**Kick-off: folding 6 litre spraying drone (quadcopter)**

Our dealers sell to village spray contractors, who treat small plots beyond the reach of a tractor. A contractor travels alone with a pick-up, works from its trailer and earns only while spraying. Dealers hold the spares and want few different ones. We need a four-rotor spraying drone that folds for the road.

Targets:
- Volume: 1,000 a year.
- Payload: 6 litres (6 kg), sprayed at up to 3.5 bar.
- Take-off mass: under 20 kg with a full tank.
- Flight time: 0.16 h a pack at an average draw of 2,250 W, with 15 % of the charge left.
- Thrust: at least twice the take-off weight, for gusts.
- Folded: goes into a box of 700 x 700 x 520 mm (height last), standing on its own gear.
- Open: flies from a trailer deck 1.8 m wide and 1.5 m long, with nothing overhanging, rotors included.
- Landing: 3 g on level ground with a full tank.
- One person folds and unfolds it, changes the battery and takes out the tank for rinsing, all without tools.
- Outdoor use in the wet, with spray liquid on every outside surface.

It must take the pack that contractors already own: 12 cells, 44.4 V, 10 Ah, 70 x 132 x 183 mm, 2.8 kg, with its leads at one narrow side near the top.

Factory cost: no more than 2,000 euros without the battery. Tooling is spread over three years, so every extra mould must earn its place.

We are a plastics moulder with a small metal shop. We have no moulds with unscrewing cores, and two fitters with hand tools will build the whole series.

Please come back with a layout, the load cases and an honest list of what remains to be tested.

---

**What the targets mean in newtons and watt-hours**

1. I budget 11 kg dry, so 17 kg with a full tank. Each rotor hovers at 17 × 9.81 / 4 = 42 N, and twice the weight asks for 83 N. I size the arms for 120 N on one rotor. At the hinge of the longer rear arm that is 120 N × 316 mm = 38 N m. A 3 g landing puts 17 × 9.81 × 3 = 500 N on the gear. The flight takes 2,250 W × 0.16 h = 360 Wh of the pack's 444 Wh.

**Rotors that fit the trailer and the pack**

2. The propellers are 584 mm across. At 762 mm, two discs in line would cover 1,524 mm even if they touched, and the deck is 1,500 mm long. At 457 mm, hover would take about 584 / 457 = 1.28 times the power, or 2,880 W. With 584 mm the open aircraft covers 1,575 x 1,292 mm, and the nearest discs stand 124 mm apart in plan.

3. Each motor drives its hub directly. Hover needs an estimated 1.2 N m at 3,650 rpm, against 1.5 N m rated. At 120 N the rotor needs 3.5 N m, against a peak of 3.6 N m. Two 698 bearings carry the 8 mm shaft, and a lip in the stator carrier takes the thrust.

**Folding into 700 x 700 x 520 mm**

4. The arms fold sideways: the front ones back along the body, the rear ones forward outside them. Arms hanging straight down lose. A front arm reaches 357 mm from its hinge to the lamp at its end, but the hinge stands only 273 mm above the ground. The aircraft would have to stand 84 mm taller, at about 548 mm.

5. The blades fold too. Folded, the rotors' axes lie 120 mm ahead of the middle and 117 mm behind it. Rigid propellers turned fore and aft would cover about 820 mm.

6. The hinge pin stands 22.5 mm beside the tube's axis, so two power wires, a signal pair and a 6 mm hose pass through the middle. An over-centre latch would be quicker, but it needs setting and gains play with wear. I choose a sleeve that screws over both hinge halves. Its 1 in 7.5 cone squeezes them together, with 4 mm of travel left for squeezing and wear.

7. Stub, socket and sleeve are PA6-GF30. Apart from the thread, stub and socket are symmetrical about the arm's plane, so turning both over makes the other hand. Three moulds serve four arms. The cost limit and the dealers' shelves both ask for this.

**Arms and their roots**

8. The arm is a bought carbon tube, 30 mm outside and 27 mm inside. At the socket's mouth, 120 N × 250 mm = 30 N m on 912 mm³ gives 33 MPa. An aluminium tube of this size would weigh 95 g instead of 55 g.

9. An extruded octagonal root tube, 34 mm across flats, is screwed up into a channel in the body. At a rear arm the bending is 120 N × 415 mm = 50 N m at the body's wall. If the inner screw, 33 mm further in, takes it all, it pulls with 1.5 kN. An aluminium plate spreads this over the channel's roof.

**A body built round a tank that lifts out**

10. Two aluminium rails join a nose tub and a tail frame, and the tank hangs between them. A single moulding would need a tool for a piece about 545 mm long; the two frames are about 250 and 170 mm long. The tank's sump lies 15 mm from the middle of the rotors, and the centre of a full load within about 30 mm, so trim changes little as it empties. The battery stands upright behind the tank, with pump, camera and electronics at the nose against it. A battery on top of the tank would have to come off before every rinse.

11. The tank is blow moulded in HDPE with its handle. Two quarter-turn toggles under the rails hold it, and a self-sealing coupling frees its hose. A sprung leaf hooks over the battery.

**Keeping liquid away from the electronics**

12. Pump, flow sensor and hose branch hang under the nose, and no hose enters the electronics bay. Front hoses enter the root tubes from the side, rear ones enter the rails from below. Inside each drop rod a separate hose carries the pressure, so rod and rubber damper stay dry. The pod elbows, the hose from pump to flow sensor and the hoses in the drop rods are rated at 10 bar. Branch, flow sensor, nozzle bodies and 6 mm hoses are ordered for at least 6 bar, 1.7 times the pump's 3.5.

13. The battery plug is the isolator. It is rated at 110 A, against 51 A in loaded hover. Each speed controller sits on a finned cast pod base, apart from the motor's windings.

**Landing gear**

14. Each side has one bent aluminium tube, 18 x 1.5 mm, in nylon sockets. A loop takes 250 N about 120 mm outboard of where its legs meet the body, so each leg takes about 15 N m: 15,000 / 296 mm³ = 51 MPa. Across the bolt holes 219 mm³ remains, which gives 68 MPa.

**How the pieces are made**

- Frames, hinges, leg sockets, pump hangers and blades: moulded PA6-GF30, with ribs in the frames.
- Covers: moulded ASA. Tank cap and stand: moulded PP.
- Sleeve and cap: moulded with a plain mouth; the lathe cuts the thread, as we have no unscrewing cores.
- Pod base and clamp: die-cast A380, for heat and for their many seats.
- Rails and root tubes: extruded, sawn and tapped.
- Motor carrier, bell and shaft: turned.
- Hub plates, root plates, deck and brackets: laser-cut, which costs no tool.
- Bought: motor stators and magnets, controllers, pump, nozzles, camera, radio and carbon tubes.

**Order of assembly and service**

1. Fit inserts and grommets, then join both frames with the rails.
2. Add the root tubes with stubs and shoes, then the gear, pump, branch and power board.
3. Build motors and pods on the bench. Each arm's hose goes into its pod before the motor closes it. Clamp the pods to their tubes and pin the arms.
4. Lead the harnesses through to the nose, then fit deck, flight controller and radio.
5. Check the turning directions before fitting the propellers.
6. Close the covers; fit tank, hose and battery.

In the field the rear arms open first. When folding, the front arms go in first and the rear ones then stop at 111° of their 128°.

**Check against the brief**

- 1,000 a year: the processes suit it; whether two fitters can assemble that many is to be tested.
- Payload 6 litres: the tank is drawn for it; fill level to be tested.
- 3.5 bar: the pump gives it, and the parts behind it are ordered for more; to be tested for leaks.
- Under 20 kg: met. The budget gives 17 kg, but the pieces, wires and hoses add up to about 12 kg dry, so I expect 18 kg.
- 0.16 h at 2,250 W with 15 % left: met on energy, with 19 % left. At 18 kg with the tank kept full, hover needs about 2,450 W and lasts 0.15 h, a miss; to mend it, take-off mass must come down to about 17.5 kg. A sortie that empties the tank needs less: at 15 kg on average, 2,450 × (15 / 18)^1.5 = 1,860 W, and 0.85 × 444 / 1,860 = 0.20 h; to be tested.
- Twice the weight: 4 × 120 / 177 = 2.7 from the rotors alone, at 18 kg. The flight controller caps the pack below the plug's 180 A peak, so all four cannot hold 120 N together. Twice the weight takes about 2,450 × 2^1.5 / 44.4 = 156 A, below the cap; to be tested, together with hinges, arm roots and blade roots under that load.
- Folded: met, 629 x 620 x 464 mm.
- Open: met, 1,575 x 1,292 mm.
- 3 g landing: to be tested. The tube's 68 MPa, or 72 MPa at 18 kg, is modest, but sockets and body floor are unproven.
- No tools: sleeves, toggles, coupling, latch and plug are all worked by hand. How tight one person must turn a sleeve to hold 38 N m is still to be worked out and tried.
- The contractors' pack: at its floor the well leaves 0.4 mm a side round the pack's 70 x 132 mm. Used packs have to be measured before the mould is cut, and the dealers must still tell us their plug and the current their protection passes.
- Wet use: gasket and drains are in place. Power board and lamp boards need a polyurethane coating after soldering, with connectors, terminals and LEDs masked; it isn't in the model yet, and is to be tested. If spray liquid cracks samples of the PC lamp hoods or ASA covers, their plastic must change.
- Few spares: hinge parts, pods and motors are common to all arms. Blades come in two hands; arm tubes, nozzle dampers, root shoes and leg sockets differ between front and rear.
- 2,000 euros: not costed; parts, labour and moulds, spread over 3,000 aircraft, must be added up before release. Shared hinge moulds, lathe-cut threads and laser-cut plates serve it.

Weak spots: the tank's wall averages 2 mm but may thin to about 0.5 mm at one corner, so it needs a drop test. A split there would drench the contractor in spray liquid, so the parison must be thicker at that corner, by an amount to be found in blowing trials; the tank gets heavier. The arms have no fuses of their own; the pack's protection stands behind them. That has to pass the current of all four motors, so a chafed wire in one arm could burn without tripping it: each arm needs a fuse at the power board, sized to carry its motor's peak and still save the wire. It has to carry 60 A for seconds and break the full pack's 50.4 V; its rating, and room for four in the board's layout, are still to be worked out. The motor has almost no torque to spare at 120 N, and that on an estimate. This stays open: if a thrust stand shows more than 3.6 N m, the motor must grow.

The tank's thicker corner, the arms' fuses and the boards' coating are needed, but the model below shows none of them yet. I will not release the tank, the power board or the lamp boards until these changes are made.

design.py (build123d, millimetres) builds the pieces and their assembly, and ends with product, the parts list, where each made piece names the folder of its shop programs. Its other words: bodies: what moves as one, the first standing still; joins: how the copies of a body hold; joints: a tree, each at 0 in the pose drawn; stops: copies that meet at the end of a range; order: each copy with the way it comes from, and how far; show: about six seconds of the product at work; limbs: a latch, tab or flap that bends as part of its piece; carries: the load of its use; yearly: how many are made in a year; spec: the ratings, loads, sizes and flows of such a product; drives: what moves each axis; tools: tool points with their payload; balances: it walks, flies, swims or balances; harnesses: wires and cables with their ends, holds and runs, cut to length. Part 1 of 4:

FILE: design.py
"""Folding 6 litre spraying quadcopter, stowed. The nose points to -y; the aircraft's left is +x."""
from functools import cache
from math import atan, cos, pi, radians, sin, tan

from build123d import *


# ---- Arms. Along an arm: x outward from the hinge, y toward the fold, z up
FRONT_PIN, REAR_PIN = (213, -192, 273), (224, 192, 285)
SWEEP = 27  # open arms, from the cross axis
FOLD, REAR_FOLD = 128, 111  # the hinge's travel; how far the rear arms stand folded
PIN_OFFSET, PIN_BORE = 22.5, 4.2
FRONT_ARM, REAR_ARM = 310, 316  # from the hinge to the rotor
TUBE_D, TUBE_BORE, TUBE_FROM, TUBE_END = 30, 27, 12, -36  # its end, from the rotor
ROOT_AF, ROOT_FROM, ROOT_TO = 34, -142, -10
ROOT_WALL, ROOT_LAND, ROOT_PAD, SHOE_PAD, ROOT_SCREWS = 2, 4.5, 4.5, 4, (-132, -114)
ROOT_PLATE, ROOT_PLATE_T, HOSE_PORT_X = (-139, -107, -8, 8), 3, -86
TUBE_KEY_W, TUBE_KEY_LENGTH, POD_KEY_X, POD_KEY_SEAT = 4, 5, -71, -19  # these keep the rotor's axis upright
FIT = 0.1  # play of a slip fit
STRETCH = 0.4  # by which rubber and foam grip what they sit on
DRAFT = 1

# ---- Hinge
SHANK_AF, SHANK_FROM, SHANK_TO, SHANK_BOSS = 39.4, -61, -6, 20.7
STUB_SCREWS, PORT_X, PORT_D = (-48, -20), -34, 10
LUG_OUTLINE = [(-2, -21.5), (8, -21.5), (8, 20), (3, 28.5), (-14, 27), (-16, 12), (-8, 6), (-2, 3)]
LUG_POCKETS = [[(1, -2), (2.6, -2), (2.2, 15), (0, 15)], [(4.4, -2), (6.2, -2), (6.2, 15), (4, 15)], [(-7.5, 8.2), (-1.6, 5.4), (-2, 15)],
               [(-13.6, 13), (-9.6, 10), (-4.6, 16.4), (-13, 17.4)], [(-12.8, 19.4), (-6, 18.6), (-6, 25.6), (-12, 25)]]
LUG_TOP, COLLAR_X, COLLAR_FACE, COLLAR_INSERT_Z = 22, 3, -21.5, 15.5
TONGUE_R, CHANNEL_EDGE, SOCKET_LENGTH, MOUTH_D = 17, 8, 66, 27
NOSE_R, NOSE_TIP_R, CONE_FROM, NOSE_LENGTH = 19.6, 18.6, 33, 48
THREAD_D, THREAD_PITCH, THREAD_FROM, THREAD_TURNS = 43, 4, 13, 3
BARREL_D, BARREL_TOP, PIVOT_SEAT, HEEL_LENGTH, HEEL_T, HEEL_TOP = 9, 16.3, 21.2, 10, 5.2, 15
SLEEVE_FROM, SLEEVE_LENGTH, SLEEVE_R, SLEEVE_THREAD, FLUTES = 12.5, 60, 24.5, 19, 28
TAKE_UP = 4  # travel left when the cones touch: it squeezes the channel onto the socket
FRONT_SLEEVE_OUT, REAR_SLEEVE_OUT = 148, 50  # slid away from the locked place

# ---- Pod and motor, from where the rotor's axis meets the tube's
POD_R, POD_TOP, POD_KNEE, POD_FLOOR, POD_FLOOR_R, POD_WALL, POD_FLAT = 35, 9, -9, -19, 29, 2.5, 28
POD_FINS = range(58, 140, 10)
POD_SCREW_R = 27
SADDLE_FROM, SADDLE_R, SADDLE_GAP, SADDLE_RIBS = -82, 17.6, 0.4, range(-59, -38, 5)
CLAMP_SCREWS, CLAMP_EAR = [(x, y) for x in (-77, -67) for y in (-21.5, 21.5)], 4.9
NOTCH_W, BUNG_X, BUNG_LENGTH, BUNDLE_D = 25, -84, 8, 11
HOOD_OUTLINE = [(28, -17), (45, -15.5), (47, 1), (36, 8.6), (28, 8.8)]  # seen from the side
HOOD_W, HOOD_WALL, LENS_W, LENS_H, LENS_Z, LAMP_BOARD_X = 42, 2, 30, 9, -7.5, 40
MOTOR_D, FLANGE_TOP, TOWER_D, TOWER_TOP = 69, 13, 24, 33
STATOR_D, STATOR_Z, STACK, SLOTS, POLES, AIR_GAP = 62, 16, 15, 24, 28, 0.3
BEARING_BORE, BEARING_D, BEARING_W, BEARING_Z = 8, 19, 6, (11, 26)  # 698
PHASE_HOLE, PHASE_HOLE_D, PHASE_BUNDLE, CONTROLLER_TOP, POD_DRAINS = (0, 22), 11, 7.4, -4, [(21, 0), (-23, -8)]
RING_Z, RING_BORE, BELL_Z, BELL_SPIGOT, BELL_CEILING, BELL_EDGE, BELL_TOP, BELL_SEAT_R = 14.5, 66, 32.5, 1.3, 34.5, 37.5, 39, 15
BELL_GROOVES, GROOVE_W, GROOVE_DEPTH = (33.3, 35.3), 1.3, 2.5
FAN_WAYS, FAN_WAY_W, FAN_FROM, FAN_TO, FAN_TOP = 18, 6, 22, 30.5, 36.6  # milled under the bell's crown
SHAFT_HEAD_D, SHAFT_HEAD_H, SHAFT_PILOT_D = 12, 2.5, 5

# ---- Propeller, 23 x 8.8 inches
PROP_R, PROP_PITCH, BLADE_PIN_X, BLADE_PIN_D = 292, 224, 22.5, 5
HUB_LENGTH, HUB_W, HUB_T, HUB_SCREW_R, POST_X, POST_H, TOP_PLATE_T, STRIP_T = 64, 19, 4, 10, 11.5, 8, 3, 1.5
HUB_TOP = BELL_TOP + HUB_T
ROOT_D, ROOT_T, BLADE_EDGE, BLADE_SWING = 15.6, 5.7, 0.8, 112
BLADE_WASHER_D, BLADE_WASHER_T, WAVE_T = 10, 0.8, 0.75  # a wave washer presses each root between two PTFE washers with 50 N
BLADE_Z = BLADE_WASHER_T + ROOT_T / 2
BLADE_CUFF, CUFF_T = [(8, -6), (15, -8), (25, -5), (36, 1), (25, 7), (15, 10), (8, 7)], 0.4
CAMBER = 0.045  # of the chord: 42 N a rotor at 3650 rpm and 1.2 N m, 120 N at 6200 rpm and 3.5 N m
# from the pin, leading edge, trailing edge, thickness, rise, share of the full pitch angle
BLADE_ROWS = [(3, 6.5, -6.5, 5.3, 0, 0), (18, 13, -11, 5.1, 0, 0.15), (38, 20, -18, 4.4, 0.3, 0.5), (68, 25, -24, 3.7, 0.6, 0.8), (108, 25, -23, 3.2, 1, 0.95),
              (150, 22, -20, 2.7, 1.6, 1), (192, 19, -17, 2.2, 2.4, 1), (232, 15, -14, 1.8, 3.4, 1), (272, 11, -11, 1.4, 4.6, 1)]
# stowed: the hub's heading, then the fold and the flap (against the wave washer) of the outer and the inner blade
FRONT_STOW, REAR_STOW = (21, (106, 0.2), (85.5, -1.2)), (12, (108, 1.2), (93, -1.2))

# ---- Nozzle, under the pod
STEM_D, STEM_COLLAR_D, STEM_COLLAR, STEM_LENGTH, STEM_THREAD = 14, 18, 3, 16, 10
STEM_GROOVES, STEM_GROOVE_W, STEM_GROOVE_D, STEM_DRILLED, STEM_BORE = (-7, -12), 2, 13, 12.5, 4
FEED_D, FEED_BORE, FEED_SEAT, NIPPLE_D, NIPPLE_LENGTH, BARB_D, BARB_LENGTH = 8, 5.5, 10, 5.8, 9, 6.6, 3
NIPPLE_TIP_D, FERRULE_D, FERRULE_LENGTH, DAMPER_BORE = 4.8, 9, 5, 12.5
DAMPER_D, DAMPER_KNEE, DAMPER_END, DAMPER_BEND, FRONT_CANT, CANT_HEADING = 20, -46, -66, 30, 18, 20
ROD_D, ROD_WALL, ROD_FROM, ROD_TO = 14, 1.5, -51, -177
VALVE_Z, NOZZLE_CAP_Z, NOZZLE_CAP_H = -194, -223, 15
STAY_OUTLINE, STAY_W, STAY_SCREW_X = [(-10.3, 0), (-28, 0), (-25, -22), (-18, -36), (-12, -36), (-10.3, -24)], 10, -21

# ---- Body
WALL, FLOOR = 3, 247
FLOOR_TOP = FLOOR + WALL
BAY_REAR, RIM_Z, RIM_SLOPE, GASKET_T, GASKET_GAP = -100, 299, 9, 2, 1.4
RIM = [(0, -310), (78, -285), (118, -215), (128, -143), (114, BAY_REAR), (0, BAY_REAR)]
TUB_FOOT = [(0, -272), (72, -248), (114, -200), (125, -141), (0, -101)]  # a point of each wall at the floor
NOSE_GROOVES = [(14, 10, 24), (33, 10, 26), (52, 10, 28), (79, 24, 34)]  # x, width, height
COVER_WALL, COVER_SKIRT, COVER_PEAK, COVER_CORNER = 2.5, 3.5, (0, -168, 382), (93, -142, 364)
COVER_SCREWS = [(63, -280, 333), (108, -215, 327)]  # at the heads' seats
RAIL_X, RAIL_W, RAIL_H, RAIL_FROM, RAIL_TO, RAIL_WEB, RAIL_FLANGE, RAIL_LIP = 101, 20, 47, -97, 104, 3.5, 5, 9
RAIL_TOP = FLOOR_TOP + RAIL_H
RAIL_SOCKET_TO, RAIL_SCREWS, RAIL_TOP_SCREW, RAIL_WEB_Z = -64, (8, 26), (5, 11), 36  # the screws from each end
TAB_SCREW = (RAIL_X + RAIL_TOP_SCREW[0], RAIL_FROM + RAIL_TOP_SCREW[1], RAIL_TOP + WALL + 2)
TAIL = [(0, 66), (114.5, 66), (114.5, 112), (134, 145), (109, 211), (60, 234), (0, 234)]
TAIL_TOP, SHOULDER_SKIRT, FIN_X = 312.5, 305, 42
FIN_CORNERS = dict(front=(58, 64, 365), peak=(55, 227, 354), knee=(82, 209, 336), toe=(101, 85, 315), heel=(89, 214, 315))
FIN_PANEL = [(63, 74), (60, 210), (79, 200), (91, 74)]  # in plan
TAIL_SCREW = (95, 205)
TAIL_DRAINS = [(60, 185), (20, 215)]  # one to each pocket between the ribs
NOSE_RIBS, TAIL_RIBS = [((82.5, -133, 287), (21, -102, 262))], [((79, 161, 297), (37, 139.5, 280)), ((37, 205.5, 286), (112, 205.5, 286))]  # their top edges
BATTERY, BATTERY_Y, WELL_FLOOR = (70, 132, 183), 137, 198
WELL = (BATTERY[0] / 2 + 0.4, BATTERY[1] / 2 + 0.4)
LATCH_Y, LATCH_W, LATCH_T, LATCH_SEAT, LATCH_FOOT, LATCH_TOP, LATCH_HOOK = 172, 24, 2.8, 303, 4, 395, 3.5
LATCH_SCREWS = [(-48, LATCH_Y + y) for y in (-7, 7)]
SOCKET_AT, SOCKET_EARS = (-18, 223, TAIL_TOP), [(18, 4.8), (-18, 4.8)]
SOCKET_SCREWS = [(SOCKET_AT[0] + x, SOCKET_AT[1] + y) for x, y in SOCKET_EARS]
BOARD_AT, BOARD, BOARD_HOLES, BOARD_R, INLET_PAD = (0, -176, 258), (104, 84, 1.6), (94, 74), 3, (-8, 33.5)
TERMINAL_W, TERMINAL_H, TERMINAL_PITCH, TERMINAL_HOLE, LUG_T = 10, 7, 4.435, 1.85, 1.5
PACK_VOLTS, ARM_AMPS, PHASE_AMPS, PACK_AMPS = 44.4, 17, 28, 70  # at the rotors' rated torque; hover with a full tank takes 12.3 A an arm
DECK_POSTS, DECK_POST_TOP, DECK_Z, DECK_T = [(52, -244), (66, -212)], 286, 296, 2
DECK = [(0, -282), (60, -264), (76, -222), (76, -194), (0, -194)]
CONTROLLER_Y, CONTROLLER, RADIO_Y, RADIO = -248, (84, 44, 12), -210, (52, 30, 13)
CONTROLLER_SOCKETS = {"power": (-11, 12, 6), "pwm": (12, 12, 10), "gnss": (-29, 2, 10), "link": (31, 2, 6)}  # x, y, pins
RADIO_SOCKETS, RADIO_AERIAL = {"power": (20, 9, 2), "link": (2, -2, 6), "camera": (-19, 8, 4)}, (21, -10)
BULKHEAD_Y, REAR_LOOM_Z, MAINS_Z = -100.5, 263, 284
LOOM_HOLE, LOOM_D, MAINS_D, LEAD_HOLE, LEAD_D = 18, 9, 14, 8, 3.6  # an XT60 plug passes the larger hole
BULKHEAD_HOLES = [(RAIL_X, REAR_LOOM_Z), (-RAIL_X, REAR_LOOM_Z), (-RAIL_X, MAINS_Z)]  # through the bay's rear wall
FLOOR_GROMMETS = [(-62, -187), (-86, -196), (-60, -174)]  # pump, camera and flow sensor leads
BAY_DRAINS = [(0, -255), (97, -111), (-97, -111)]  # one to each pocket between the ribs
RAIL_PORT_Y, RAIL_PORT_LENGTH, RAIL_PORT_W = -47, 22, 8  # the slot where a rear arm's hose enters the rail from below
SIDE_GROMMETS = [(-120, -122, 289), (-118, -116, 271)]  # for the puck and the arming switch
ANTENNA_AT, ANTENNA_TIP, ANTENNA_KNUCKLE = (104, -234, 310), (163, -262, 415), 29
VENT_AT = (88, -252, 296)
SWITCH_AT, BRACKET_T = (-124, -91, 298), 1.5
MAST_X, MAST_D, MAST_FROM, MAST_TO, MAST_CLAMP_W, MAST_SCREWS, PUCK_D = -69.5, 14, 23, 85, 15, [(3, 24.5), (3, -24.5)], 50

# ---- Landing gear
LEG_D, LEG_WALL, LEG_BEND, FOAM_D, FOAM_LENGTH = 18, 1.5, 45, 32, 180
FRONT_FOOT, REAR_FOOT = (202, -320, FOAM_D / 2), (221, 352, FOAM_D / 2)  # where the tube's lines meet
FRONT_LEG, REAR_LEG = (42, -56), (47, 60)  # lean from upright, heading
FOAM_FROM = (102, 378)
LEG_SOCKET_D, LEG_SOCKET_LENGTH, LEG_SEAT, LEG_BOLT, LEG_FLANGE_T = 24, 54, 16, 40, 4.5
# by the leg's lean, one side of the flange: its screws and its outline
LEG_SCREWS = {FRONT_LEG[0]: [(-24, 8), (-10, 22)], REAR_LEG[0]: [(-20, 9), (-5, 18.5)]}
LEG_FLANGE = {FRONT_LEG[0]: [(-35, 14), (-20, 29), (-3, 29), (24, 15)], REAR_LEG[0]: [(-32, 15), (-17, 25.5), (1, 25.5), (24, 15)]}
LEG_PAD_D, LEG_PAD_T, LEG_RIB_T, WASHER_T = 12, 4.5, 3, 0.8

# ---- Tank
TANK_WALL, TANK_R, TANK_SEAT, TANK_HALF, TANK_REAR = 2, 8, 305, 112, 62
TANK_RIDGE, TANK_BROW, TANK_CROWN, TANK_NAPE = (0, -148, 385), (92, -146, 375), (52, -35, 415), (50, 55, 401)
TANK_HIP, TANK_HAUNCH, TANK_CHEEK = (TANK_HALF, -90, 335), (107, 55, 330), (75, -39, 398)
TANK_PANEL, TANK_PANEL_DEPTH = [(0, 425), (-98, 370), (-76, 334), (90, 338)], 5  # seen from the side
BELLY = [(0, -79), (66, -79), (88, -57), (88, 29), (66, 51), (0, 51)]
BELLY_TAPER, SUMP_Y, SUMP_Z, SUMP_SLOPE = 2.5, -14, 128, 8
OUTLET_D, OUTLET_Z, OUTLET_BARB_Z, OUTLET_THREAD, OUTLET_FLANK_GAP = 30, 112, 103, 1.5, 1.6
OUTLET_SEAL_T, OUTLET_FLOOR, STAND_WASHER_T, STAND_GAP = 2, 110.4, 3, 2
COUPLING_Y, COUPLING_D, COUPLING_PLUG_D, COUPLING_DEPTH, COUPLING_BARB = -60, 20, 10, 16, 25
TOGGLE_Y, TOGGLE_R, TOGGLE_SPREAD, TOGGLE_T, TOGGLE_LEVER, TOGGLE_BUSH_D, TOGGLE_BUSH_H, TOGGLE_PIN_R, TOGGLE_PIN_D = SUMP_Y, 22, 38, 4.4, 34, 6, 5, 8.5, 3
HANDLE, HANDLE_EYE, HANDLE_W = [(-55, 375), (-44, 465), (59, 458), (61, 375)], [(-28, 396), (-23, 444), (38, 439), (39, 396)], 27
NECK_AT, NECK_TILT, NECK_D = (0, -116, 437), 18, 80
NECK_THREAD, NECK_THREAD_DEPTH = -14, 2
CAP_THREAD_TOP, CAP_THREAD_ROOT, FLANK_PLAY = -4.3, 1.2, 0.3  # the seal lifts the cap by the play of its thread
CAP_R, CAP_TOP, CAP_SKIRT, CAP_CEILING, LOBES = 47, 4.7, 18, 1.7, 12
STAND_Z = 96

# ---- Pump, flow sensor, camera
PUMP_Z, PUMP_NOSE, PUMP_TAIL, PUMP_PORT_Y = 196, -280, -159, -251
PLATE_Z, PLATE_T, PLATE_W, PLATE_FROM, PLATE_TO, PLATE_DROP = 155, 2, 88, -243, -160, 30
PUMP_SCREWS = [(x, y) for x in (-32, 32) for y in (-188, -168)]
HANGER_AT, HANGER_T, HANGER_W, HANGER_SCREW = (38, -218), 11, 38, 12
CAMERA_Z, CAMERA_DEPTH, CAMERA_LAMP_X, CAMERA_SCREW_X = 136, 19, 35, 14
CAMERA = [(0, -22), (47, -22), (52, 8), (42, 22), (0, 22)]
RISER_Y, SENSOR_X, SENSOR_Z, SENSOR_MOUTH, SENSOR_DIP = -119, 100, 208, 18, 40
RISER_D, RISER_SEAT, RISER_SEAL_T = 13.16, 220, 2  # G1/4
BRANCH_Z, BRANCH_REACH, BRANCH_PORTS, BRANCH_SCREW_X = 237, 20, (-7, 7), 9
SENSOR_INLET = Pos(SENSOR_X, 0) * Rot(90 + SENSOR_DIP, 0, 0)
SENSOR_AT = Pos(0, RISER_Y, SENSOR_Z)
HOSE_D, HOSE_BORE = 12, 8
DELIVERY = ([(95, -205, 186), *[(SENSOR_AT * SENSOR_INLET * Pos(0, 0, along)).position for along in (42, 4)]], [45, 60, 45])  # corners and radii
SUCTION = ([(-98, -200, 184), *[(x, COUPLING_Y - COUPLING_BARB, OUTLET_BARB_Z) for x in (-86, -COUPLING_D / 2)]], [45, 50, 45])

UP, DOWN = (Align.CENTER, Align.CENTER, Align.MIN), (Align.CENTER, Align.CENTER, Align.MAX)
CUT, KEEP = Mode.SUBTRACT, Mode.INTERSECT
SIDES = (1, -1)


# ======== Features that many pieces share
def post(d, start, end, draft=0, mode=Mode.ADD):
    """A round boss from one point to another, d across at its start and narrowing by its draft."""
    way = Vector(end) - Vector(start)
    with Locations(Plane(start, z_dir=way)):
        if draft:
            Cone(d / 2, d / 2 - way.length * tan(radians(draft)), way.length, align=UP, mode=mode)
        else:
            Cylinder(d / 2, way.length, align=UP, mode=mode)


def bore(d, start, end, draft=0):
    post(d, start, end, draft, CUT)


def outline(points, plane=Plane.XY, radius=0, inset=0):
    """A polygon on a plane, drawn in by inset, with rounded corners."""
    if sum(a[0] * b[1] - b[0] * a[1] for a, b in zip(points, [*points[1:], points[0]])) < 0:
        points = points[::-1]
    with BuildSketch(plane) as sketch:
        Polygon(*points, align=None)
        if inset:
            offset(amount=-inset, kind=Kind.INTERSECTION)
        if radius:
            fillet(sketch.vertices(), radius)
    return sketch.sketch


def span(x0, x1, y0, y1):
    return [(x0, y0), (x1, y0), (x1, y1), (x0, y1)]


def both(half):
    """The whole outline from the half that starts and ends on x = 0."""
    whole = [*half, *[(-x, y) for x, y in half[-2:0:-1]]]
    return [p for k, p in enumerate(whole) if p[0] or p[1] != whole[k - 1][1]]


def turned(profile, mode=Mode.ADD):
    revolve(outline(profile, Plane.XZ), Axis.Z, mode=mode)


def coarse_thread(root, crest, start, turns, place=Pos()):
    """A moulded trapezoidal thread on the radius root; its crest lies outside on a neck, inside in a cap."""
    foot, shoulder = (root + (crest - root) * share for share in (-0.3, 0.88))
    half = 0.45 + 0.55 * abs(crest - foot)
    for turn in range(turns):
        z = start + turn * THREAD_PITCH
        tooth = outline([(foot, z - half), (shoulder, z - 0.5), (crest, z), (shoulder, z + 0.5), (foot, z + half)], Plane.XZ)
        sweep(place * tooth, place * Edge.make_helix(THREAD_PITCH, THREAD_PITCH, foot, (0, 0, z)), is_frenet=True)


def level(z):
    return Plane.XY.offset(z)


def octagon(af, crown=0):
    """The arm root's section; crown drafts its upright sides from the middle."""
    a, b = af / 2, af * 0.23
    side = [(b, -a), (a - crown, -b), *[(a, 0)] * bool(crown), (a - crown, b), (b, a)]
    return side + [(-y, -z) for y, z in side]


def facet(corners, inside):
    """The plane through three corners, facing away from a point inside."""
    a, b, c = map(Vector, corners)
    normal = (b - a).cross(c - a)
    return Plane(a, z_dir=normal if normal.dot(a - Vector(inside)) > 0 else -normal)


def across(a, b):
    """The corners of a facet that runs straight across the aircraft through two points (y, z)."""
    return (0, *a[-2:]), (1, *a[-2:]), (0, *b[-2:])


def flat(z):
    return across((0, z), (1, z))


def leaning(plan, z, lean):
    """The walls under an outline at height z, leaning in toward the floor."""
    walls = []
    for a, b in zip(plan, plan[1:]):
        inward = Vector(a[1] - b[1], b[0] - a[0]).normalized()
        walls.append(((*a, z), (*b, z), Vector(*a, z - 1) + inward * tan(radians(lean))))
    return walls


def faceted(faces, inside, inset=0, radius=0, sides=SIDES):
    """A block cut by each facet and its mirror image, inset behind them, its edges rounded."""
    with BuildPart() as block:
        with Locations(inside):
            Box(700, 700, 700)
        for corners in faces:
            plane = facet(corners, inside).offset(-inset - radius)
            for side in sides if abs(plane.z_dir.X) > 1e-6 else (1,):
                o, n = plane.origin, plane.z_dir
                split(bisect_by=Plane((side * o.X, o.Y, o.Z), z_dir=(side * n.X, n.Y, n.Z)), keep=Keep.BOTTOM)
        if radius:
            offset(amount=radius, kind=Kind.ARC)
    return block.part


def ring(d, hole, length):
    with BuildPart() as part:
        Cylinder(d / 2, length, align=UP)
        Cylinder(hole / 2, length, align=UP, mode=CUT)
    return part.part


def toward(at, way, x_dir=None):
    return Plane(at, x_dir=x_dir, z_dir=way).location


def spot(place, *point):
    return [round(v, 9) for v in (place * Pos(*point)).position]


def heading(place, *way):
    return [round(v, 6) for v in (place * Pos(*way)).position - place.position]


# ======== Skeleton
class Arm:
    """The frames of one arm: root (fixed), boom (folded), pod, hub, blades and nozzle."""

    def __init__(self, number, name, side, front):
        self.number, self.name, self.side, self.front = number, name, side, front
        x, y, z = FRONT_PIN if front else REAR_PIN
        self.hand = side if front else -side  # 1: it folds anticlockwise, and its rotor turns clockwise
        self.length, self.fold, self.sleeve_out = (FRONT_ARM, FOLD, FRONT_SLEEVE_OUT) if front else (REAR_ARM, REAR_FOLD, REAR_SLEEVE_OUT)
        self.pin = Pos(side * x, y, z)
        opened = 90 - 90 * side - self.hand * SWEEP
        folded = opened + self.hand * self.fold
        beside, over = Pos(0, -self.hand * PIN_OFFSET), Rot(90 - 90 * self.hand, 0, 0)
        self.root, self.boom = (self.pin * Rot(0, 0, angle) * beside for angle in (opened, folded))
        self.stub, self.socket = self.root * over, self.boom * over
        self.pod = self.boom * Pos(self.length, 0)
        hub_heading, outer, inner = FRONT_STOW if front else REAR_STOW
        self.hub = self.pod * Rot(0, 0, 90 - 90 * side + side * hub_heading - folded)
        self.blade_folds = (-self.hand * outer[0], self.hand * inner[0])
        self.pins = [self.hub * Rot(0, 0, end) * Pos(BLADE_PIN_X, 0, HUB_TOP) for end in (0, 180)]
        self.blades = [pin * Pos(0, 0, BLADE_Z + BLADE_WASHER_D / 2 * tan(radians(abs(flap)))) * Rot(0, 0, fold) * Rot(0, -flap, 0)
                       for pin, fold, flap in zip(self.pins, self.blade_folds, (outer[1], inner[1]))]
        self.damper = self.pod * Rot(0, 0, 90 + self.hand * (90 - CANT_HEADING))
        self.drop = self.damper * Pos(0, 0, DAMPER_KNEE) * Rot(FRONT_CANT * front, 0, 0) * Pos(0, 0, -DAMPER_KNEE)
        self.nozzle = self.drop * Rot(0, 0, 90 - 90 * self.hand + self.hand * (35 if front else -35))
        self.tip = self.nozzle * Rot(0, 0, 90 * front)  # with the arms open, all four fans lie across the flight path


ARMS = [Arm(1, "front left", 1, True), Arm(2, "front right", -1, True), Arm(3, "rear left", 1, False), Arm(4, "rear right", -1, False)]
RIM_PLANE = Plane(Pos(0, BAY_REAR, RIM_Z) * Rot(-RIM_SLOPE, 0, 0))
NECK = Pos(NECK_AT) * Rot(NECK_TILT, 0, 0)
IN_BAY, IN_TANK = (0, -190, 300), (0, -20, 340)
ALONG = Rot(0, 90, 0)  # lays a round piece along an arm
OVER = Rot(180, 0, 0)
THREAD_START = Rot(0, 0, 70)  # of filler and outlet


def leg_top(side, foot, leg):
    """Where a leg meets the body's underside; x points toward its foot."""
    run, way = (FLOOR - foot[2]) * tan(radians(leg[0])), radians(leg[1])
    return Pos(side * (foot[0] - run * cos(way)), foot[1] - run * sin(way), FLOOR) * Rot(0, 0, 90 - side * (90 - leg[1]))


FRONT_LEGS, REAR_LEGS = ([leg_top(side, *leg) for side in SIDES] for leg in ((FRONT_FOOT, FRONT_LEG), (REAR_FOOT, REAR_LEG)))


def leg_screws(lean):
    return [(x, k * y) for x, y in LEG_SCREWS[lean] for k in SIDES]


def on_rim(point, above=0):
    return (*point, RIM_Z + (BAY_REAR - point[1]) * tan(radians(RIM_SLOPE)) + above)


TUB_WALLS = [(on_rim(a, 1), on_rim(b, 1), (*foot, FLOOR)) for a, b, foot in zip(RIM, RIM[1:], TUB_FOOT)]


def on_wall(wall, point, side=1):
    """The place on a wall of the nose tub nearest to a point; z points out."""
    plane = facet([(side * x, y, z) for x, y, z in TUB_WALLS[wall]], IN_BAY)
    point = Vector(side * abs(point[0]), *point[1:])
    return toward(point - plane.z_dir * (point - plane.origin).dot(plane.z_dir), plane.z_dir)


ANTENNA_SEATS = [on_wall(1, ANTENNA_AT, side) for side in SIDES]
VENT_SEATS = [on_wall(1, VENT_AT, side) for side in SIDES]
SIDE_SEATS = [on_wall(3, at, -1) for at in SIDE_GROMMETS]
ROOT_SEATS = [arm.root * Pos(ROOT_FROM - 0.2, 0) * ALONG for arm in ARMS]
BOARD_SCREWS = [(i * BOARD_HOLES[0] / 2, BOARD_AT[1] + j * BOARD_HOLES[1] / 2) for i in SIDES for j in SIDES]
HANGER_SCREWS = [(i * HANGER_AT[0], HANGER_AT[1] + j * HANGER_SCREW) for i in SIDES for j in SIDES]
BRACKET_SCREWS = [(-RAIL_X - RAIL_W / 2 - WALL, RAIL_FROM + y, FLOOR_TOP + RAIL_WEB_Z) for y in RAIL_SCREWS]


def mirrored(points):
    return [(side * p[0], *p[1:]) for side in SIDES for p in points]


# ======== Body
@cache
def tub_hull(inset):
    return faceted([*TUB_WALLS, flat(FLOOR), flat(345 + 2 * inset)], IN_BAY, inset)


@cache
def tail_hull(inset):
    with BuildPart() as hull:
        loft([outline(both(TAIL), level(FLOOR + inset), inset=inset + 0.8), outline(both(TAIL), level(TAIL_TOP + inset), inset=inset)])
    return hull.part


@cache
def well_hull(inset):
    """The battery's well"""
    grow = WALL - inset
    with BuildPart() as hull:
        extrude(outline(span(-WELL[0], WELL[0], BATTERY_Y - WELL[1], BATTERY_Y + WELL[1]), level(WELL_FLOOR - grow), inset=-grow), FLOOR_TOP - WELL_FLOOR + 25 * inset, taper=-0.6)
    return hull.part


def root_channel(arm, grow):
    """The room of a root tube, open toward the floor."""
    half, depth = ROOT_AF / 2 + grow, 70
    foot = half + (depth - 8) * tan(radians(0.7))
    with BuildPart() as channel:
        extrude(outline(span(ROOT_FROM + ROOT_AF / 2 - foot, ROOT_FROM + 90, -foot, foot), level(half - depth)), depth, taper=0.7)
        chamfer(channel.edges().group_by(Axis.Z)[-1].filter_by(Axis.X), 0.53 * half)
    return arm.root * channel.part


def root_seat(arm, hull):
    """A root tube is screwed up into this channel in the body's underside"""
    with BuildPart() as roof:
        add(root_channel(arm, WALL))
        add(hull(WALL / 2), mode=KEEP)
    add(roof.part)
    add(root_channel(arm, FIT), mode=CUT)
    extrude(arm.root * outline(span(*ROOT_PLATE), level(ROOT_AF / 2 + 2), inset=-0.9), ROOT_PAD - 2, taper=15)
    for x in ROOT_SCREWS:
        bore(4.5, spot(arm.root, x, 0, 0), spot(arm.root, x, 0, ROOT_AF))


def floor_ribs(edges, hull):
    """These carry the arms' bending from the root channels to the cross walls"""
    with BuildPart() as ribs:
        for a, b in edges:
            along = Vector(b) - Vector(a)
            run = Vector(along.X, along.Y)
            with BuildPart():
                extrude(outline(span(0, run.length, -1.8, 1.8), Plane((*a[:2], FLOOR + 1), x_dir=run, z_dir=(0, 0, 1))), 55, taper=0.7)
                split(bisect_by=Plane(a, z_dir=along.cross(Vector(-run.Y, run.X))), keep=Keep.BOTTOM)
        mirror(about=Plane.YZ)
        add(hull(WALL / 2), mode=KEEP)
    add(ribs.part)


def drilled_walls(drillings):
    for seat, d in drillings:
        bore(d, spot(seat, 0, 0, 1), spot(seat, 0, 0, -WALL - 0.5))


def insert_post(x, y, top):
    """A boss on the floor for an M3 insert; a tall one is cored from below."""
    tall = top - FLOOR > 20
    post(8 if tall else 7.5, (x, y, top), (x, y, FLOOR + 1), -DRAFT)
    bore(4, (x, y, top), (x, y, top - 7.5))
    if tall:
        bore(4.5, (x, y, top - 9.5), (x, y, FLOOR), -DRAFT)


def floor_holes(d, points):
    with Locations(*[(p[0], p[1], FLOOR) for p in points]):
        Cylinder(d / 2, WALL, align=UP, mode=CUT)


def leg_pads(legs, lean):
    """The floor is thicker under the legs' screws"""
    for leg in legs:
        for at in leg_screws(lean):
            post(LEG_PAD_D, spot(leg, *at, LEG_PAD_T), spot(leg, *at, WALL - 0.2), -20)
            bore(4.5, spot(leg, *at, 0), spot(leg, *at, LEG_PAD_T))


def rail_section(side, y, grow, top=None, draft=0):
    half, x, top = RAIL_W / 2 + grow, side * RAIL_X, top or RAIL_TOP + grow
    foot, floor = half - RAIL_H * tan(radians(draft)), FLOOR if draft else FLOOR_TOP
    return outline([(x - foot, floor), (x + foot, floor), (x + half, top), (x - half, top)], Plane.XZ.offset(-y))


ROOT_DRILLINGS = [(seat, LOOM_HOLE) for seat in ROOT_SEATS]
TUB_DRILLINGS = [*ROOT_DRILLINGS[:2], *[(seat, 6.5) for seat in ANTENNA_SEATS], *[(seat, 4) for seat in VENT_SEATS], *[(seat, LEAD_HOLE) for seat in SIDE_SEATS], *[(toward(at, (-1, 0, 0)), 3.4) for at in BRACKET_SCREWS]]


def make_nose_tub(drilled=True):
    with BuildPart() as grooves:
        for x, width, height in mirrored(NOSE_GROOVES):
            extrude(outline([(x - width / 2 - 1, FLOOR - 1), (x + width / 2 + 1, FLOOR - 1), (x + width / 2, FLOOR + height), (x - width / 2, FLOOR + height)], Plane.XZ.offset(205)), 100)
        add(faceted(TUB_WALLS, IN_BAY, 1.2), mode=CUT)
    with BuildPart() as bosses:
        for x, y, z in mirrored(COVER_SCREWS):
            post(7, (x, y, z - WALL), (x, y, FLOOR), -0.6)
        add(tub_hull(WALL / 2), mode=KEEP)
    with BuildPart() as tub:
        add(tub_hull(0))
        add(tub_hull(WALL), mode=CUT)
        split(bisect_by=RIM_PLANE.offset(-GASKET_GAP), keep=Keep.BOTTOM)
        add(grooves.part, mode=CUT)
        add(bosses.part)
        for (x, y, z), depth in zip(mirrored(COVER_SCREWS), (16, 30) * 2):
            bore(4, (x, y, z), (x, y, z - 9))
            bore(3.7, (x, y, z), (x, y, z - depth), DRAFT)
        floor_ribs(NOSE_RIBS, tub_hull)
        for arm in ARMS[:2]:
            root_seat(arm, tub_hull)
        for side in SIDES:  # sockets for the rails
            extrude(rail_section(side, RAIL_SOCKET_TO, WALL, draft=0.8), RAIL_SOCKET_TO - BAY_REAR - 0.5)
            extrude(rail_section(side, BAY_REAR + 0.5, WALL - 1, RAIL_TOP, 0.8), 2.5)
            extrude(rail_section(side, RAIL_SOCKET_TO, FIT), RAIL_SOCKET_TO - BAY_REAR - 0.6, mode=CUT)
            bore(3.4, (side * TAB_SCREW[0], TAB_SCREW[1], RAIL_TOP), (side * TAB_SCREW[0], *TAB_SCREW[1:]))
        for x, z in BULKHEAD_HOLES:
            bore(LOOM_HOLE + 2, (x, RAIL_FROM, z), (x, BULKHEAD_Y, z))
            bore(LOOM_HOLE, (x, RAIL_FROM, z), (x, BULKHEAD_Y - 4, z))
        for x, y in BOARD_SCREWS:
            insert_post(x, y, BOARD_AT[2])
        for x, y in mirrored(DECK_POSTS):
            insert_post(x, y, DECK_POST_TOP)
        leg_pads(FRONT_LEGS, FRONT_LEG[0])
        floor_holes(4.5, mirrored([(BRANCH_SCREW_X, RISER_Y), *[(RAIL_X, RAIL_FROM + y) for y in RAIL_SCREWS]]))
        floor_holes(4, HANGER_SCREWS)
        floor_holes(LEAD_HOLE, FLOOR_GROMMETS + BAY_DRAINS)
        drilled_walls(TUB_DRILLINGS * drilled)
    return tub.part


def make_tail_frame(drilled=True):
    with BuildPart() as frame:
        add(tail_hull(0))
        add(tail_hull(WALL), mode=CUT)
        add(well_hull(0))
        half, rear = WELL[0] + WALL + 1, BATTERY_Y + WELL[1] + WALL + 1
        extrude(outline(span(-half, half, TAIL[0][1] + 1.2, rear), level(FLOOR + 1)), TAIL_TOP - FLOOR - 1, taper=0.6)  # the well's upper walls
        floor_ribs(TAIL_RIBS, tail_hull)
        add(well_hull(WALL), mode=CUT)
        for arm in ARMS[2:]:
            root_seat(arm, tail_hull)
        for side in SIDES:
            extrude(rail_section(side, RAIL_TO + 1, FIT), RAIL_TO - TAIL[0][1] + 3, mode=CUT)
        extrude(outline(span(-half - 2, -WELL[0] + 2, LATCH_Y - LATCH_W / 2, LATCH_Y + LATCH_W / 2), level(TAIL_TOP), inset=-0.8), LATCH_SEAT - TAIL_TOP, taper=3, mode=CUT)
        for x, y in LATCH_SCREWS:
            insert_post(x, y, LATCH_SEAT)
        for x, y in mirrored([TAIL_SCREW]) + SOCKET_SCREWS:
            insert_post(x, y, TAIL_TOP)
        leg_pads(REAR_LEGS, REAR_LEG[0])
        floor_holes(4.5, mirrored([(RAIL_X, RAIL_TO - y) for y in RAIL_SCREWS]))
        floor_holes(4, mirrored(TAIL_DRAINS))
        with BuildSketch(level(WELL_FLOOR)):  # drains and cooling air
            with Locations((0, BATTERY_Y)), GridLocations(0, 28, 1, 4):
                SlotOverall(46, 14)
        extrude(amount=-WALL, mode=CUT)
        drilled_walls(ROOT_DRILLINGS[2:] * drilled)
    return frame.part


LATCH_X, BATTERY_TOP = -BATTERY[0] / 2, WELL_FLOOR + BATTERY[2]


def make_battery_latch(drilled=True):
    """A leaf beside the well: the pack pushes its ramp aside, and the hook springs over the pack's top edge. Its foot is screwed to the tail frame"""
    back, toe, foot, hook, tip = LATCH_X - LATCH_T, LATCH_SCREWS[0][0] - 5, LATCH_SEAT + LATCH_FOOT, BATTERY_TOP + 0.4, LATCH_X + LATCH_HOOK
    side = [(toe, LATCH_SEAT), (LATCH_X, LATCH_SEAT), (LATCH_X, hook), (tip, hook), (tip, hook + 1.5),
            (back + 1.5, LATCH_TOP), (back - 1.5, LATCH_TOP), (LATCH_X - 1, hook + 4.5), (back, hook + 2), (back, foot + 1.5), (back - 1.5, foot), (toe, foot)]
    with BuildPart() as latch:
        for way in SIDES:
            extrude(outline(side, Plane.XZ.offset(-LATCH_Y)), way * LATCH_W / 2, taper=0.6)
        for at in LATCH_SCREWS * drilled:
            bore(3.4, (*at, LATCH_SEAT), (*at, foot))
    return latch.part


def rail_profile():
    """A lipped channel, open toward the tank, that carries the rear harnesses"""
    a, b = RAIL_W / 2, RAIL_W / 2 - RAIL_WEB
    lower = [(b, RAIL_FLANGE), (-b, RAIL_FLANGE), (-b, RAIL_LIP), (-a, RAIL_LIP), (-a, 0), (a, 0)]
    return lower + [(x, RAIL_H - z) for x, z in lower[::-1]]


RAIL_HALF = (RAIL_TO - RAIL_FROM) / 2
RAIL_MIDDLE = RAIL_FROM + RAIL_HALF
TOGGLE_PIN_SEAT_D = TOGGLE_PIN_D - 0.03
RAIL_PINS = [(0, end * (TOGGLE_Y - TOGGLE_PIN_R - RAIL_MIDDLE)) for end in SIDES]
RAIL_PORTS = [(0, end * (RAIL_PORT_Y - RAIL_MIDDLE)) for end in SIDES]  # the rear one drains the rail
# thread, mouth, way in, wall
RAIL_TAPS = [tap for end in SIDES for tap in (
    *[(4, (0, end * (RAIL_HALF - y), 0), (0, 0, 1), RAIL_FLANGE) for y in RAIL_SCREWS],
    (4, (0, end * (TOGGLE_Y - RAIL_MIDDLE), 0), (0, 0, 1), RAIL_FLANGE),
    *[(3, (RAIL_W / 2, end * (RAIL_HALF - y), RAIL_WEB_Z), (-1, 0, 0), RAIL_WEB) for y in RAIL_SCREWS],
    (3, (RAIL_TOP_SCREW[0], end * (RAIL_HALF - RAIL_TOP_SCREW[1]), RAIL_H), (0, 0, -1), RAIL_FLANGE))]


def tapped(taps):
    for d, at, way, depth in taps:
        bore(d, at, Vector(at) + Vector(way) * depth)


def make_side_rail():
    with BuildPart() as rail:
        extrude(outline(rail_profile(), Plane.XZ, 0.5), RAIL_HALF, both=True)
        tapped(RAIL_TAPS)
        for at in RAIL_PINS:
            bore(TOGGLE_PIN_SEAT_D, (*at, 0), (*at, RAIL_FLANGE))
        with BuildSketch():
            with Locations(*RAIL_PORTS):
                SlotOverall(RAIL_PORT_LENGTH, RAIL_PORT_W, rotation=90)
        extrude(amount=RAIL_FLANGE, mode=CUT)
    return rail.part


@cache
def cover_hull(inset):
    nose, cheek, side, flank, rear, _ = (on_rim(p, COVER_SKIRT) for p in RIM)
    skirt = [(on_rim(a), on_rim(b), Vector(on_rim(a)) + Vector(wall[2]) - Vector(wall[0])) for a, b, wall in zip(RIM, RIM[1:], leaning(RIM, 0, -4))]
    roof = [(nose, cheek, COVER_PEAK), (cheek, on_rim(RIM[2], 2 * COVER_SKIRT), COVER_CORNER), (side, flank, COVER_CORNER), (flank, rear, COVER_CORNER), across(COVER_PEAK, COVER_CORNER), across(COVER_CORNER, rear)]
    return faceted([*skirt, *roof, flat(285 - 2 * inset)], (0, -190, 330), inset)


def make_nose_cover():
    tab = RAIL_TOP + WALL
    with BuildPart() as pads:
        for x, y, z in mirrored(COVER_SCREWS):
            post(10, (x, y, z - WALL), (x, y, z + 12), -DRAFT)
        add(cover_hull(1), mode=KEEP)
    with BuildPart() as cover:
        add(cover_hull(0))
        for side in SIDES:  # tabs over the rail sockets
            extrude(outline(span(side * (RAIL_X - 10), side * (RAIL_X + 12), BAY_REAR - 2, RAIL_SOCKET_TO - 2), level(tab), 1), 4, taper=DRAFT)
        add(cover_hull(COVER_WALL), mode=CUT)
        split(bisect_by=RIM_PLANE, keep=Keep.TOP)
        add(pads.part)
        for x, y, z in mirrored([*COVER_SCREWS, TAB_SCREW]):
            bore(6.4, (x, y, z), (x, y, z + 12), -DRAFT)
            bore(3.4, (x, y, z), (x, y, z - WALL))
    return cover.part


GASKET_OUTLINE = both([(x, (y - BAY_REAR) / cos(radians(RIM_SLOPE))) for x, y in RIM])


def make_cover_gasket():
    with BuildPart() as gasket:
        extrude(outline(GASKET_OUTLINE, inset=0.6), GASKET_T)
        extrude(outline(GASKET_OUTLINE, inset=3.9), GASKET_T, mode=CUT)
    return gasket.part


@cache
def shoulder_hull(inset):
    """The left shoulder: a flange over the tail frame's wing, and a fin with a sunk panel."""
    front, peak, knee, toe, heel = FIN_CORNERS.values()
    inside, top, lap = (65, 150, 325), TAIL_TOP + COVER_WALL, 2.2
    face = facet((peak, front, knee), inside)
    corners = [face.intersect(Axis((x, y, 0), (0, 0, 1))) for x, y in FIN_PANEL]
    middle = sum(corners, Vector()) / 4
    slopes = [(a, b, a + face.z_dir.cross(a - b).normalized() * 1.2 - face.z_dir) for a, b in zip(corners, [*corners[1:], corners[0]])]
    panel = faceted([*slopes, [c - face.z_dir * 2.5 for c in corners[:3]], [c + face.z_dir * 2 for c in corners[:3]]], middle, -inset, sides=(1,))
    upright = leaning([*[(x, y - 1) for x, y in TAIL[-3:-1]], (FIN_X, TAIL[-1][1] - 1), (FIN_X, TAIL[0][1] - 1), (80, TAIL[0][1] - 1)], top, -1.5)
    with BuildPart() as fin:
        add(faceted([(peak, front, knee), (knee, toe, heel), (peak, knee, heel), across(front, peak), *upright, flat(top - 1 - 2 * inset)], inside, inset, sides=(1,)))
        add(panel, mode=CUT)
    with BuildPart() as hull:
        loft([outline(both(TAIL), level(SHOULDER_SKIRT - inset), inset=0.8 * inset - lap - 0.55), outline(both(TAIL), level(top - inset), inset=0.8 * inset - lap)])
        split(bisect_by=Plane((FIN_X - 1 - inset, 0, top), z_dir=(1, 0, -0.14)), keep=Keep.TOP)
        add(fin.part)
    return hull.part


SHOULDER_SCREWS = [(RAIL_X + RAIL_TOP_SCREW[0], RAIL_TO - RAIL_TOP_SCREW[1]), TAIL_SCREW]


def make_left_shoulder_cover():
    with BuildPart() as cover:
        add(shoulder_hull(0))
        add(shoulder_hull(COVER_WALL), mode=CUT)
        post(7, (*SHOULDER_SCREWS[0], RAIL_TOP), (*SHOULDER_SCREWS[0], TAIL_TOP + 1), -DRAFT)
        for at in SHOULDER_SCREWS:
            bore(3.4, (*at, TAIL_TOP + COVER_WALL), (*at, RAIL_TOP), -0.7)
    return cover.part


def make_right_shoulder_cover():
    with BuildPart() as cover:
        mirror(make_left_shoulder_cover(), Plane.YZ)
    return cover.part


def make_deck():
    with BuildPart() as deck:
        extrude(outline(both(DECK), radius=5), DECK_T)
        with Locations(*mirrored(DECK_POSTS)):
            Hole(1.7)
    return deck.part


def make_power_board():
    with BuildPart() as board:
        with BuildSketch():
            RectangleRounded(*BOARD[:2], BOARD_R)
            with GridLocations(*BOARD_HOLES, 2, 2):
                Circle(1.6, mode=CUT)
            with Locations(*mirrored([INLET_PAD])), GridLocations(TERMINAL_PITCH, TERMINAL_PITCH, 3, 3):
                Circle(TERMINAL_HOLE / 2, mode=CUT)
        extrude(amount=BOARD[2])
    return board.part


def angle_section(long, drop, t):
    """Sheet with one bend: its top runs from the corner along x, its flange hangs down at x = 0."""
    with BuildSketch() as section:
        Polygon((0, 0), (0, -drop), (t, -drop), (t, -t), (long, -t), (long, 0), align=None)
        fillet(section.vertices().sort_by_distance((t, -t, 0))[0], t)
        fillet(section.vertices().sort_by_distance((0, 0, 0))[0], 2 * t)
    return section.sketch


BRACKET_AT = Pos(BRACKET_SCREWS[0][0], -82, SWITCH_AT[2]) * Rot(0, 0, 180)
BRACKET_REACH, BRACKET_DROP, BRACKET_W = 20, 18, 34
BRACKET_HOLES = [spot(BRACKET_AT.inverse(), *at) for at in (SWITCH_AT, *BRACKET_SCREWS)]


def make_switch_bracket():
    with BuildPart() as bracket:
        extrude(Plane.XZ * angle_section(BRACKET_REACH, BRACKET_DROP, BRACKET_T), BRACKET_W / 2, both=True)
        fillet(bracket.edges().filter_by(Axis.Z).group_by(Axis.X)[-1], 5)
        bore(6.2, BRACKET_HOLES[0], Vector(BRACKET_HOLES[0]) - (0, 0, BRACKET_T))
        for at in BRACKET_HOLES[1:]:
            bore(3.4, at, Vector(at) + (BRACKET_T, 0, 0))
    return bracket.part


# ======== Landing gear
def leg_axis(lean):
    """In a leg socket: z runs down the leg."""
    return Rot(0, 180 - lean, 0)


def loop_corners(side):
    front, rear = (spot(leg_top(side, foot, leg) * leg_axis(leg[0]), 0, 0, LEG_SEAT) for foot, leg in ((FRONT_FOOT, FRONT_LEG), (REAR_FOOT, REAR_LEG)))
    return [Vector(p) for p in (front, *[(side * x, y, z) for x, y, z in (FRONT_FOOT, REAR_FOOT)], rear)]


def leg_bolts(side):
    return [leg_top(side, foot, leg) * leg_axis(leg[0]) * Pos(0, 0, LEG_BOLT) * Rot(90, 0, 0) for foot, leg in ((FRONT_FOOT, FRONT_LEG), (REAR_FOOT, REAR_LEG))]


def swept_tube(path, d, hole):
    with BuildSketch(Plane(path @ 0, z_dir=path % 0)) as section:
        Circle(d / 2)
        Circle(hole / 2, mode=CUT)
    sweep(section.sketch, path)


def make_landing_loop(side):
    with BuildPart() as loop:
        with BuildLine() as line:
            FilletPolyline(*loop_corners(side), radius=LEG_BEND)
        swept_tube(line.wire(), LEG_D, LEG_D - 2 * LEG_WALL)
        with Locations(*leg_bolts(side)):
            Cylinder(1.7, 2 * LEG_D, mode=CUT)
    return loop.part

def make_leg_socket(lean, drilled=True):
    axis, half = leg_axis(lean), LEG_FLANGE[lean]
    flange = [*half, *[(x, -y) for x, y in half[::-1]]]
    heel, _, heel_z = spot(axis.inverse(), half[0][0] + 6, 0, -LEG_FLANGE_T)
    under, r = LEG_FLANGE_T / cos(radians(lean)), LEG_SOCKET_D / 2
    with BuildPart() as socket:
        post(LEG_SOCKET_D, spot(axis, 0, 0, LEG_SOCKET_LENGTH), spot(axis, 0, 0, -20), -0.8)
        for turn, reach, low, high in ((0, heel, heel_z, 20), (90, 22, under, 28), (-90, 22, under, 28)):  # gussets between the screws
            place = axis * Rot(0, 0, turn)
            with BuildPart():
                extrude(place * outline(span(r - 2, reach, -LEG_RIB_T / 2, LEG_RIB_T / 2), level(low - 4), inset=-0.3), high - low + 6, taper=0.7)
                split(bisect_by=facet([spot(place, reach, 0, low + 2), spot(place, reach, 1, low + 2), spot(place, r, 0, high)], (0, 0, 0)), keep=Keep.BOTTOM)
        split(bisect_by=Plane.XY, keep=Keep.BOTTOM)
        loft([outline(flange, radius=7), outline(flange, Plane((LEG_FLANGE_T * tan(radians(lean)), 0, -LEG_FLANGE_T)), 6.7, 0.3)])
        bore(LEG_D + FIT, spot(axis, 0, 0, LEG_SEAT), spot(axis, 0, 0, LEG_SOCKET_LENGTH))
        bore(LEG_D + 1.2, spot(axis, 0, 0, LEG_SOCKET_LENGTH), spot(axis, 0, 0, LEG_SOCKET_LENGTH - 1.2), 30)
        bore(LEG_D, spot(axis, 0, 0, LEG_SEAT - 2.5), spot(axis, 0, 0, -20), -DRAFT)
        if drilled:
            bore(3.4, spot(axis, 0, -20, LEG_BOLT), spot(axis, 0, 20, LEG_BOLT))
            for at in leg_screws(lean):
                bore(4.5, (*at, 0), (*at, -LEG_FLANGE_T))
    return socket.part


def make_skid_sleeve():
    return ring(FOAM_D, LEG_D - STRETCH, FOAM_LENGTH)


# ======== Arm and hinge
ROOT_TAPS = [*[(d, (x, 0, k * ROOT_AF / 2), (0, 0, -k), ROOT_LAND) for k in SIDES for d, row in ((4, ROOT_SCREWS), (3, STUB_SCREWS)) for x in row],
             *[(3, (x, -ROOT_AF / 2, 0), (0, 1, 0), ROOT_LAND) for x in STUB_SCREWS]]
STUB_SEATS = [Pos(x, 0) * Rot(turn, 0, 0) * Pos(0, 0, SHANK_BOSS) for turn in (0, 90, 180) for x in STUB_SCREWS]
HOSE_PORT = toward((HOSE_PORT_X, ROOT_AF / 2, 0), (0, 1, 0))  # a front arm's hose enters here, outside the electronics bay


def root_bore():
    """The wall is thick behind the three flats that are tapped"""
    land, wall = ROOT_AF / 2 - ROOT_LAND, ROOT_AF / 2 - ROOT_WALL
    upper = [(wall, 7), (9.5, land), (-9.5, land), (-land, 9.5)]
    return upper + [(y, -z) for y, z in upper[::-1]]


def make_root_tube():
    with BuildPart() as tube:
        extrude(outline(octagon(ROOT_AF), Plane.YZ.offset(ROOT_FROM), 2), ROOT_TO - ROOT_FROM)
        extrude(outline(root_bore(), Plane.YZ.offset(ROOT_FROM), 1), ROOT_TO - ROOT_FROM, mode=CUT)
        tapped(ROOT_TAPS)
        bore(PORT_D, HOSE_PORT.position, spot(HOSE_PORT, 0, 0, -2 * ROOT_WALL))
    return tube.part


def make_root_plate():
    """Spreads the pull of the root screws over the channel's roof"""
    with BuildPart() as plate:
        extrude(outline(span(*ROOT_PLATE), radius=3), ROOT_PLATE_T)
        with Locations(*[(x, 0) for x in ROOT_SCREWS]):
            Hole(2.2)
    return plate.part


SHOE_OUTLINE = span(ROOT_FROM, ROOT_FROM + 40, -ROOT_AF / 2 - 0.2, ROOT_AF / 2 + 0.2)


def make_root_shoe(pin):
    """Closes the channel under a root tube, and passes the leg's load up into it"""
    sole, seat = FLOOR - pin[2], -ROOT_AF / 2
    with BuildPart() as shoe:
        extrude(outline(SHOE_OUTLINE, level(sole), 1.5), seat + 7 - sole, taper=DRAFT)
        extrude(outline(SHOE_OUTLINE, level(seat + 7), 1.5, 2.6), sole + 2.5 - seat - 7, taper=DRAFT, mode=CUT)
        for x in ROOT_SCREWS:
            post(12, (x, 0, seat), (x, 0, sole + 1), -DRAFT)
            bore(8, (x, 0, seat - SHOE_PAD), (x, 0, sole), -DRAFT)
            bore(4.5, (x, 0, seat), (x, 0, sole))
        extrude(outline(octagon(ROOT_AF), Plane.YZ), ROOT_FROM, mode=CUT)
    return shoe.part


@cache
def threaded_nose():
    """The cone and coarse thread that the two halves of the hinge form together."""
    with BuildPart() as nose:
        turned([(0, SHANK_TO), (NOSE_R, SHANK_TO), (NOSE_R, CONE_FROM), (NOSE_TIP_R, NOSE_LENGTH - 0.5), (NOSE_TIP_R - 0.5, NOSE_LENGTH), (0, NOSE_LENGTH)])
        coarse_thread(NOSE_R, THREAD_D / 2 - 0.4, THREAD_FROM, THREAD_TURNS)
    return Rot(65, 0, 0) * ALONG * nose.part


def channel_section(grow=0):
    with BuildSketch(Plane.YZ.offset(SHANK_TO)) as section:
        Circle(TONGUE_R + FIT + grow)
        Rectangle(40, 2 * (TONGUE_R + FIT + grow), align=(Align.MIN, Align.CENTER))
    return section.sketch


def stub_lead_in():
    with BuildPart() as mouth:
        extrude(outline(octagon(ROOT_AF + 2 * FIT), Plane.YZ.offset(SHANK_FROM), 2.25, -0.25), 22, taper=0.7)
    return mouth.part


def make_hinge_stub():
    with BuildPart() as collar:
        for way in SIDES:
            extrude(outline(LUG_OUTLINE), way * LUG_TOP, taper=0.6)
            extrude(outline(span(COLLAR_X - 2.6, COLLAR_X + 2.6, -12, -3.6), level(way * LUG_TOP)), -way * 10, taper=DRAFT, mode=CUT)
    with BuildPart() as stub:
        add(threaded_nose())
        split(bisect_by=Plane.XZ.offset(-CHANNEL_EDGE), keep=Keep.TOP)
        split(bisect_by=Plane((CONE_FROM, CHANNEL_EDGE, 0), z_dir=(1, 4, 0)), keep=Keep.BOTTOM)  # no feather edge on the cone
        add(collar.part)
        extrude(outline(span(-20, 0, 0, 40)), TONGUE_R + FIT, both=True, mode=CUT)
        extrude(outline(octagon(SHANK_AF, 0.15), Plane.YZ.offset(SHANK_FROM), 9), SHANK_TO - SHANK_FROM)
        extrude(outline(octagon(SHANK_AF + 1.6, 0.15), Plane.YZ.offset(SHANK_FROM), 9), 3)
        for seat in STUB_SEATS:
            post(7.5, seat.position, spot(seat, 0, 0, -2), -10)
        extrude(channel_section(), NOSE_LENGTH - SHANK_TO, mode=CUT)
        extrude(outline(octagon(ROOT_AF + 2 * FIT), Plane.YZ.offset(SHANK_FROM), 2), ROOT_TO - SHANK_FROM, mode=CUT)
        add(stub_lead_in(), mode=CUT)
        bore(MOUTH_D + 2, (ROOT_TO, 0, 0), (SHANK_TO, 0, 0), DRAFT)
        for seat in STUB_SEATS:
            bore(3.4, seat.position, spot(seat, 0, 0, -5))
        bore(PORT_D, (PORT_X, 0, -LUG_TOP), (PORT_X, 0, LUG_TOP))
        bore(PIN_BORE, (0, PIN_OFFSET, -LUG_TOP), (0, PIN_OFFSET, LUG_TOP))
        for way in SIDES:
            bore(9.4, (0, PIN_OFFSET, way * LUG_TOP), (0, PIN_OFFSET, way * PIVOT_SEAT))
            for pocket in LUG_POCKETS:
                extrude(outline(pocket, level(way * LUG_TOP)), -way * 2, mode=CUT)
            bore(4, (COLLAR_X, COLLAR_FACE, way * COLLAR_INSERT_Z), (COLLAR_X, COLLAR_FACE + 8, way * COLLAR_INSERT_Z))
        with BuildSketch(Plane.XZ.offset(-COLLAR_FACE)):  # ribbed front of the collar
            with Locations((COLLAR_X, 0)), GridLocations(4.2, 8, 2, 3):
                Rectangle(2.8, 6.4)
        extrude(amount=-2.4, mode=CUT)
    return stub.part


def make_hinge_socket(drilled=True):
    heel = PIN_OFFSET - SHANK_AF / 2
    with BuildPart() as socket:
        add(threaded_nose())  # the spine completes cone and thread
        extrude(outline([(CHANNEL_EDGE + 0.3, -15), (25, -15), (25, 15), (CHANNEL_EDGE + 0.3, 15)], Plane.YZ), NOSE_LENGTH, mode=KEEP)
        post(2 * TONGUE_R, (0, 0, 0), (SOCKET_LENGTH, 0, 0))
        chamfer(socket.edges().group_by(Axis.X)[-1], 0.5)
        for way in SIDES:
            post(BARREL_D, (0, PIN_OFFSET, 0), (0, PIN_OFFSET, way * BARREL_TOP), DRAFT)
            extrude(outline([(0.5, 10), (6.4, 10), (6.4, 20), (3, 24.5), (0.5, 22)]), way * (BARREL_TOP - 0.6), taper=DRAFT)
            extrude(Pos(0, PIN_OFFSET) * Rot(0, 0, 180 - FOLD) * outline(span(0, HEEL_LENGTH, heel - HEEL_T, heel)), way * HEEL_TOP, taper=0.6)  # folded stop
        bore(TUBE_D + FIT, (TUBE_FROM, 0, 0), (SOCKET_LENGTH, 0, 0))
        bore(TUBE_D + 0.8, (SOCKET_LENGTH, 0, 0), (SOCKET_LENGTH - 28, 0, 0), 0.8)  # lead-in, and room for the glue
        extrude(outline(span(-TUBE_D / 2 - 1, -TUBE_BORE / 2, -TUBE_KEY_W / 2, TUBE_KEY_W / 2), Plane.YZ.offset(TUBE_FROM), inset=FIT / 2), TUBE_KEY_LENGTH - 0.5, taper=DRAFT)  # key for the tube's notch
        bore(MOUTH_D, (TUBE_FROM, 0, 0), (0, 0, 0), -7)
        bore(MOUTH_D - 6.4, (TUBE_FROM, 3, 0), (0, 3, 0), -17)  # eases the harness round the fold
        for way in SIDES:
            bore(PIN_BORE, (0, PIN_OFFSET, way * (BARREL_TOP + 2)), (0, PIN_OFFSET, 0), 0 if drilled else 0.8)
    return socket.part


def make_lock_sleeve(threaded=True):
    lip, slope = SOCKET_LENGTH + TAKE_UP - SLEEVE_FROM, (NOSE_R - NOSE_TIP_R) / (NOSE_LENGTH - CONE_FROM)
    cone = [(NOSE_R - slope * (x - CONE_FROM), x - SLEEVE_FROM) for x in (NOSE_LENGTH + TAKE_UP, SLEEVE_FROM + SLEEVE_THREAD)]
    mouth = [(THREAD_D / 2, SLEEVE_THREAD), (THREAD_D / 2, 0.6)] if threaded else [(NOSE_R + 0.35, 1.8)]
    with BuildPart() as sleeve:
        turned([(THREAD_D / 2 + 0.6, 0), (SLEEVE_R, 0), (SLEEVE_R - 0.7, 41), (21.4, 47), (20.4, 58), (19, SLEEVE_LENGTH), (TUBE_D / 2 + 0.15, SLEEVE_LENGTH), (TUBE_D / 2 + 0.15, lip),
                (TONGUE_R + 0.2, lip), *cone, *mouth])
        with PolarLocations(SLEEVE_R + 0.8, FLUTES), Locations(Pos(0, 0, 4) * Rot(0, -DRAFT, 0)):
            Cone(1.5, 1.7, 44, align=UP, mode=CUT)
    return sleeve.part


def make_cable_bung():
    return ring(TUBE_BORE + STRETCH, BUNDLE_D, BUNG_LENGTH)
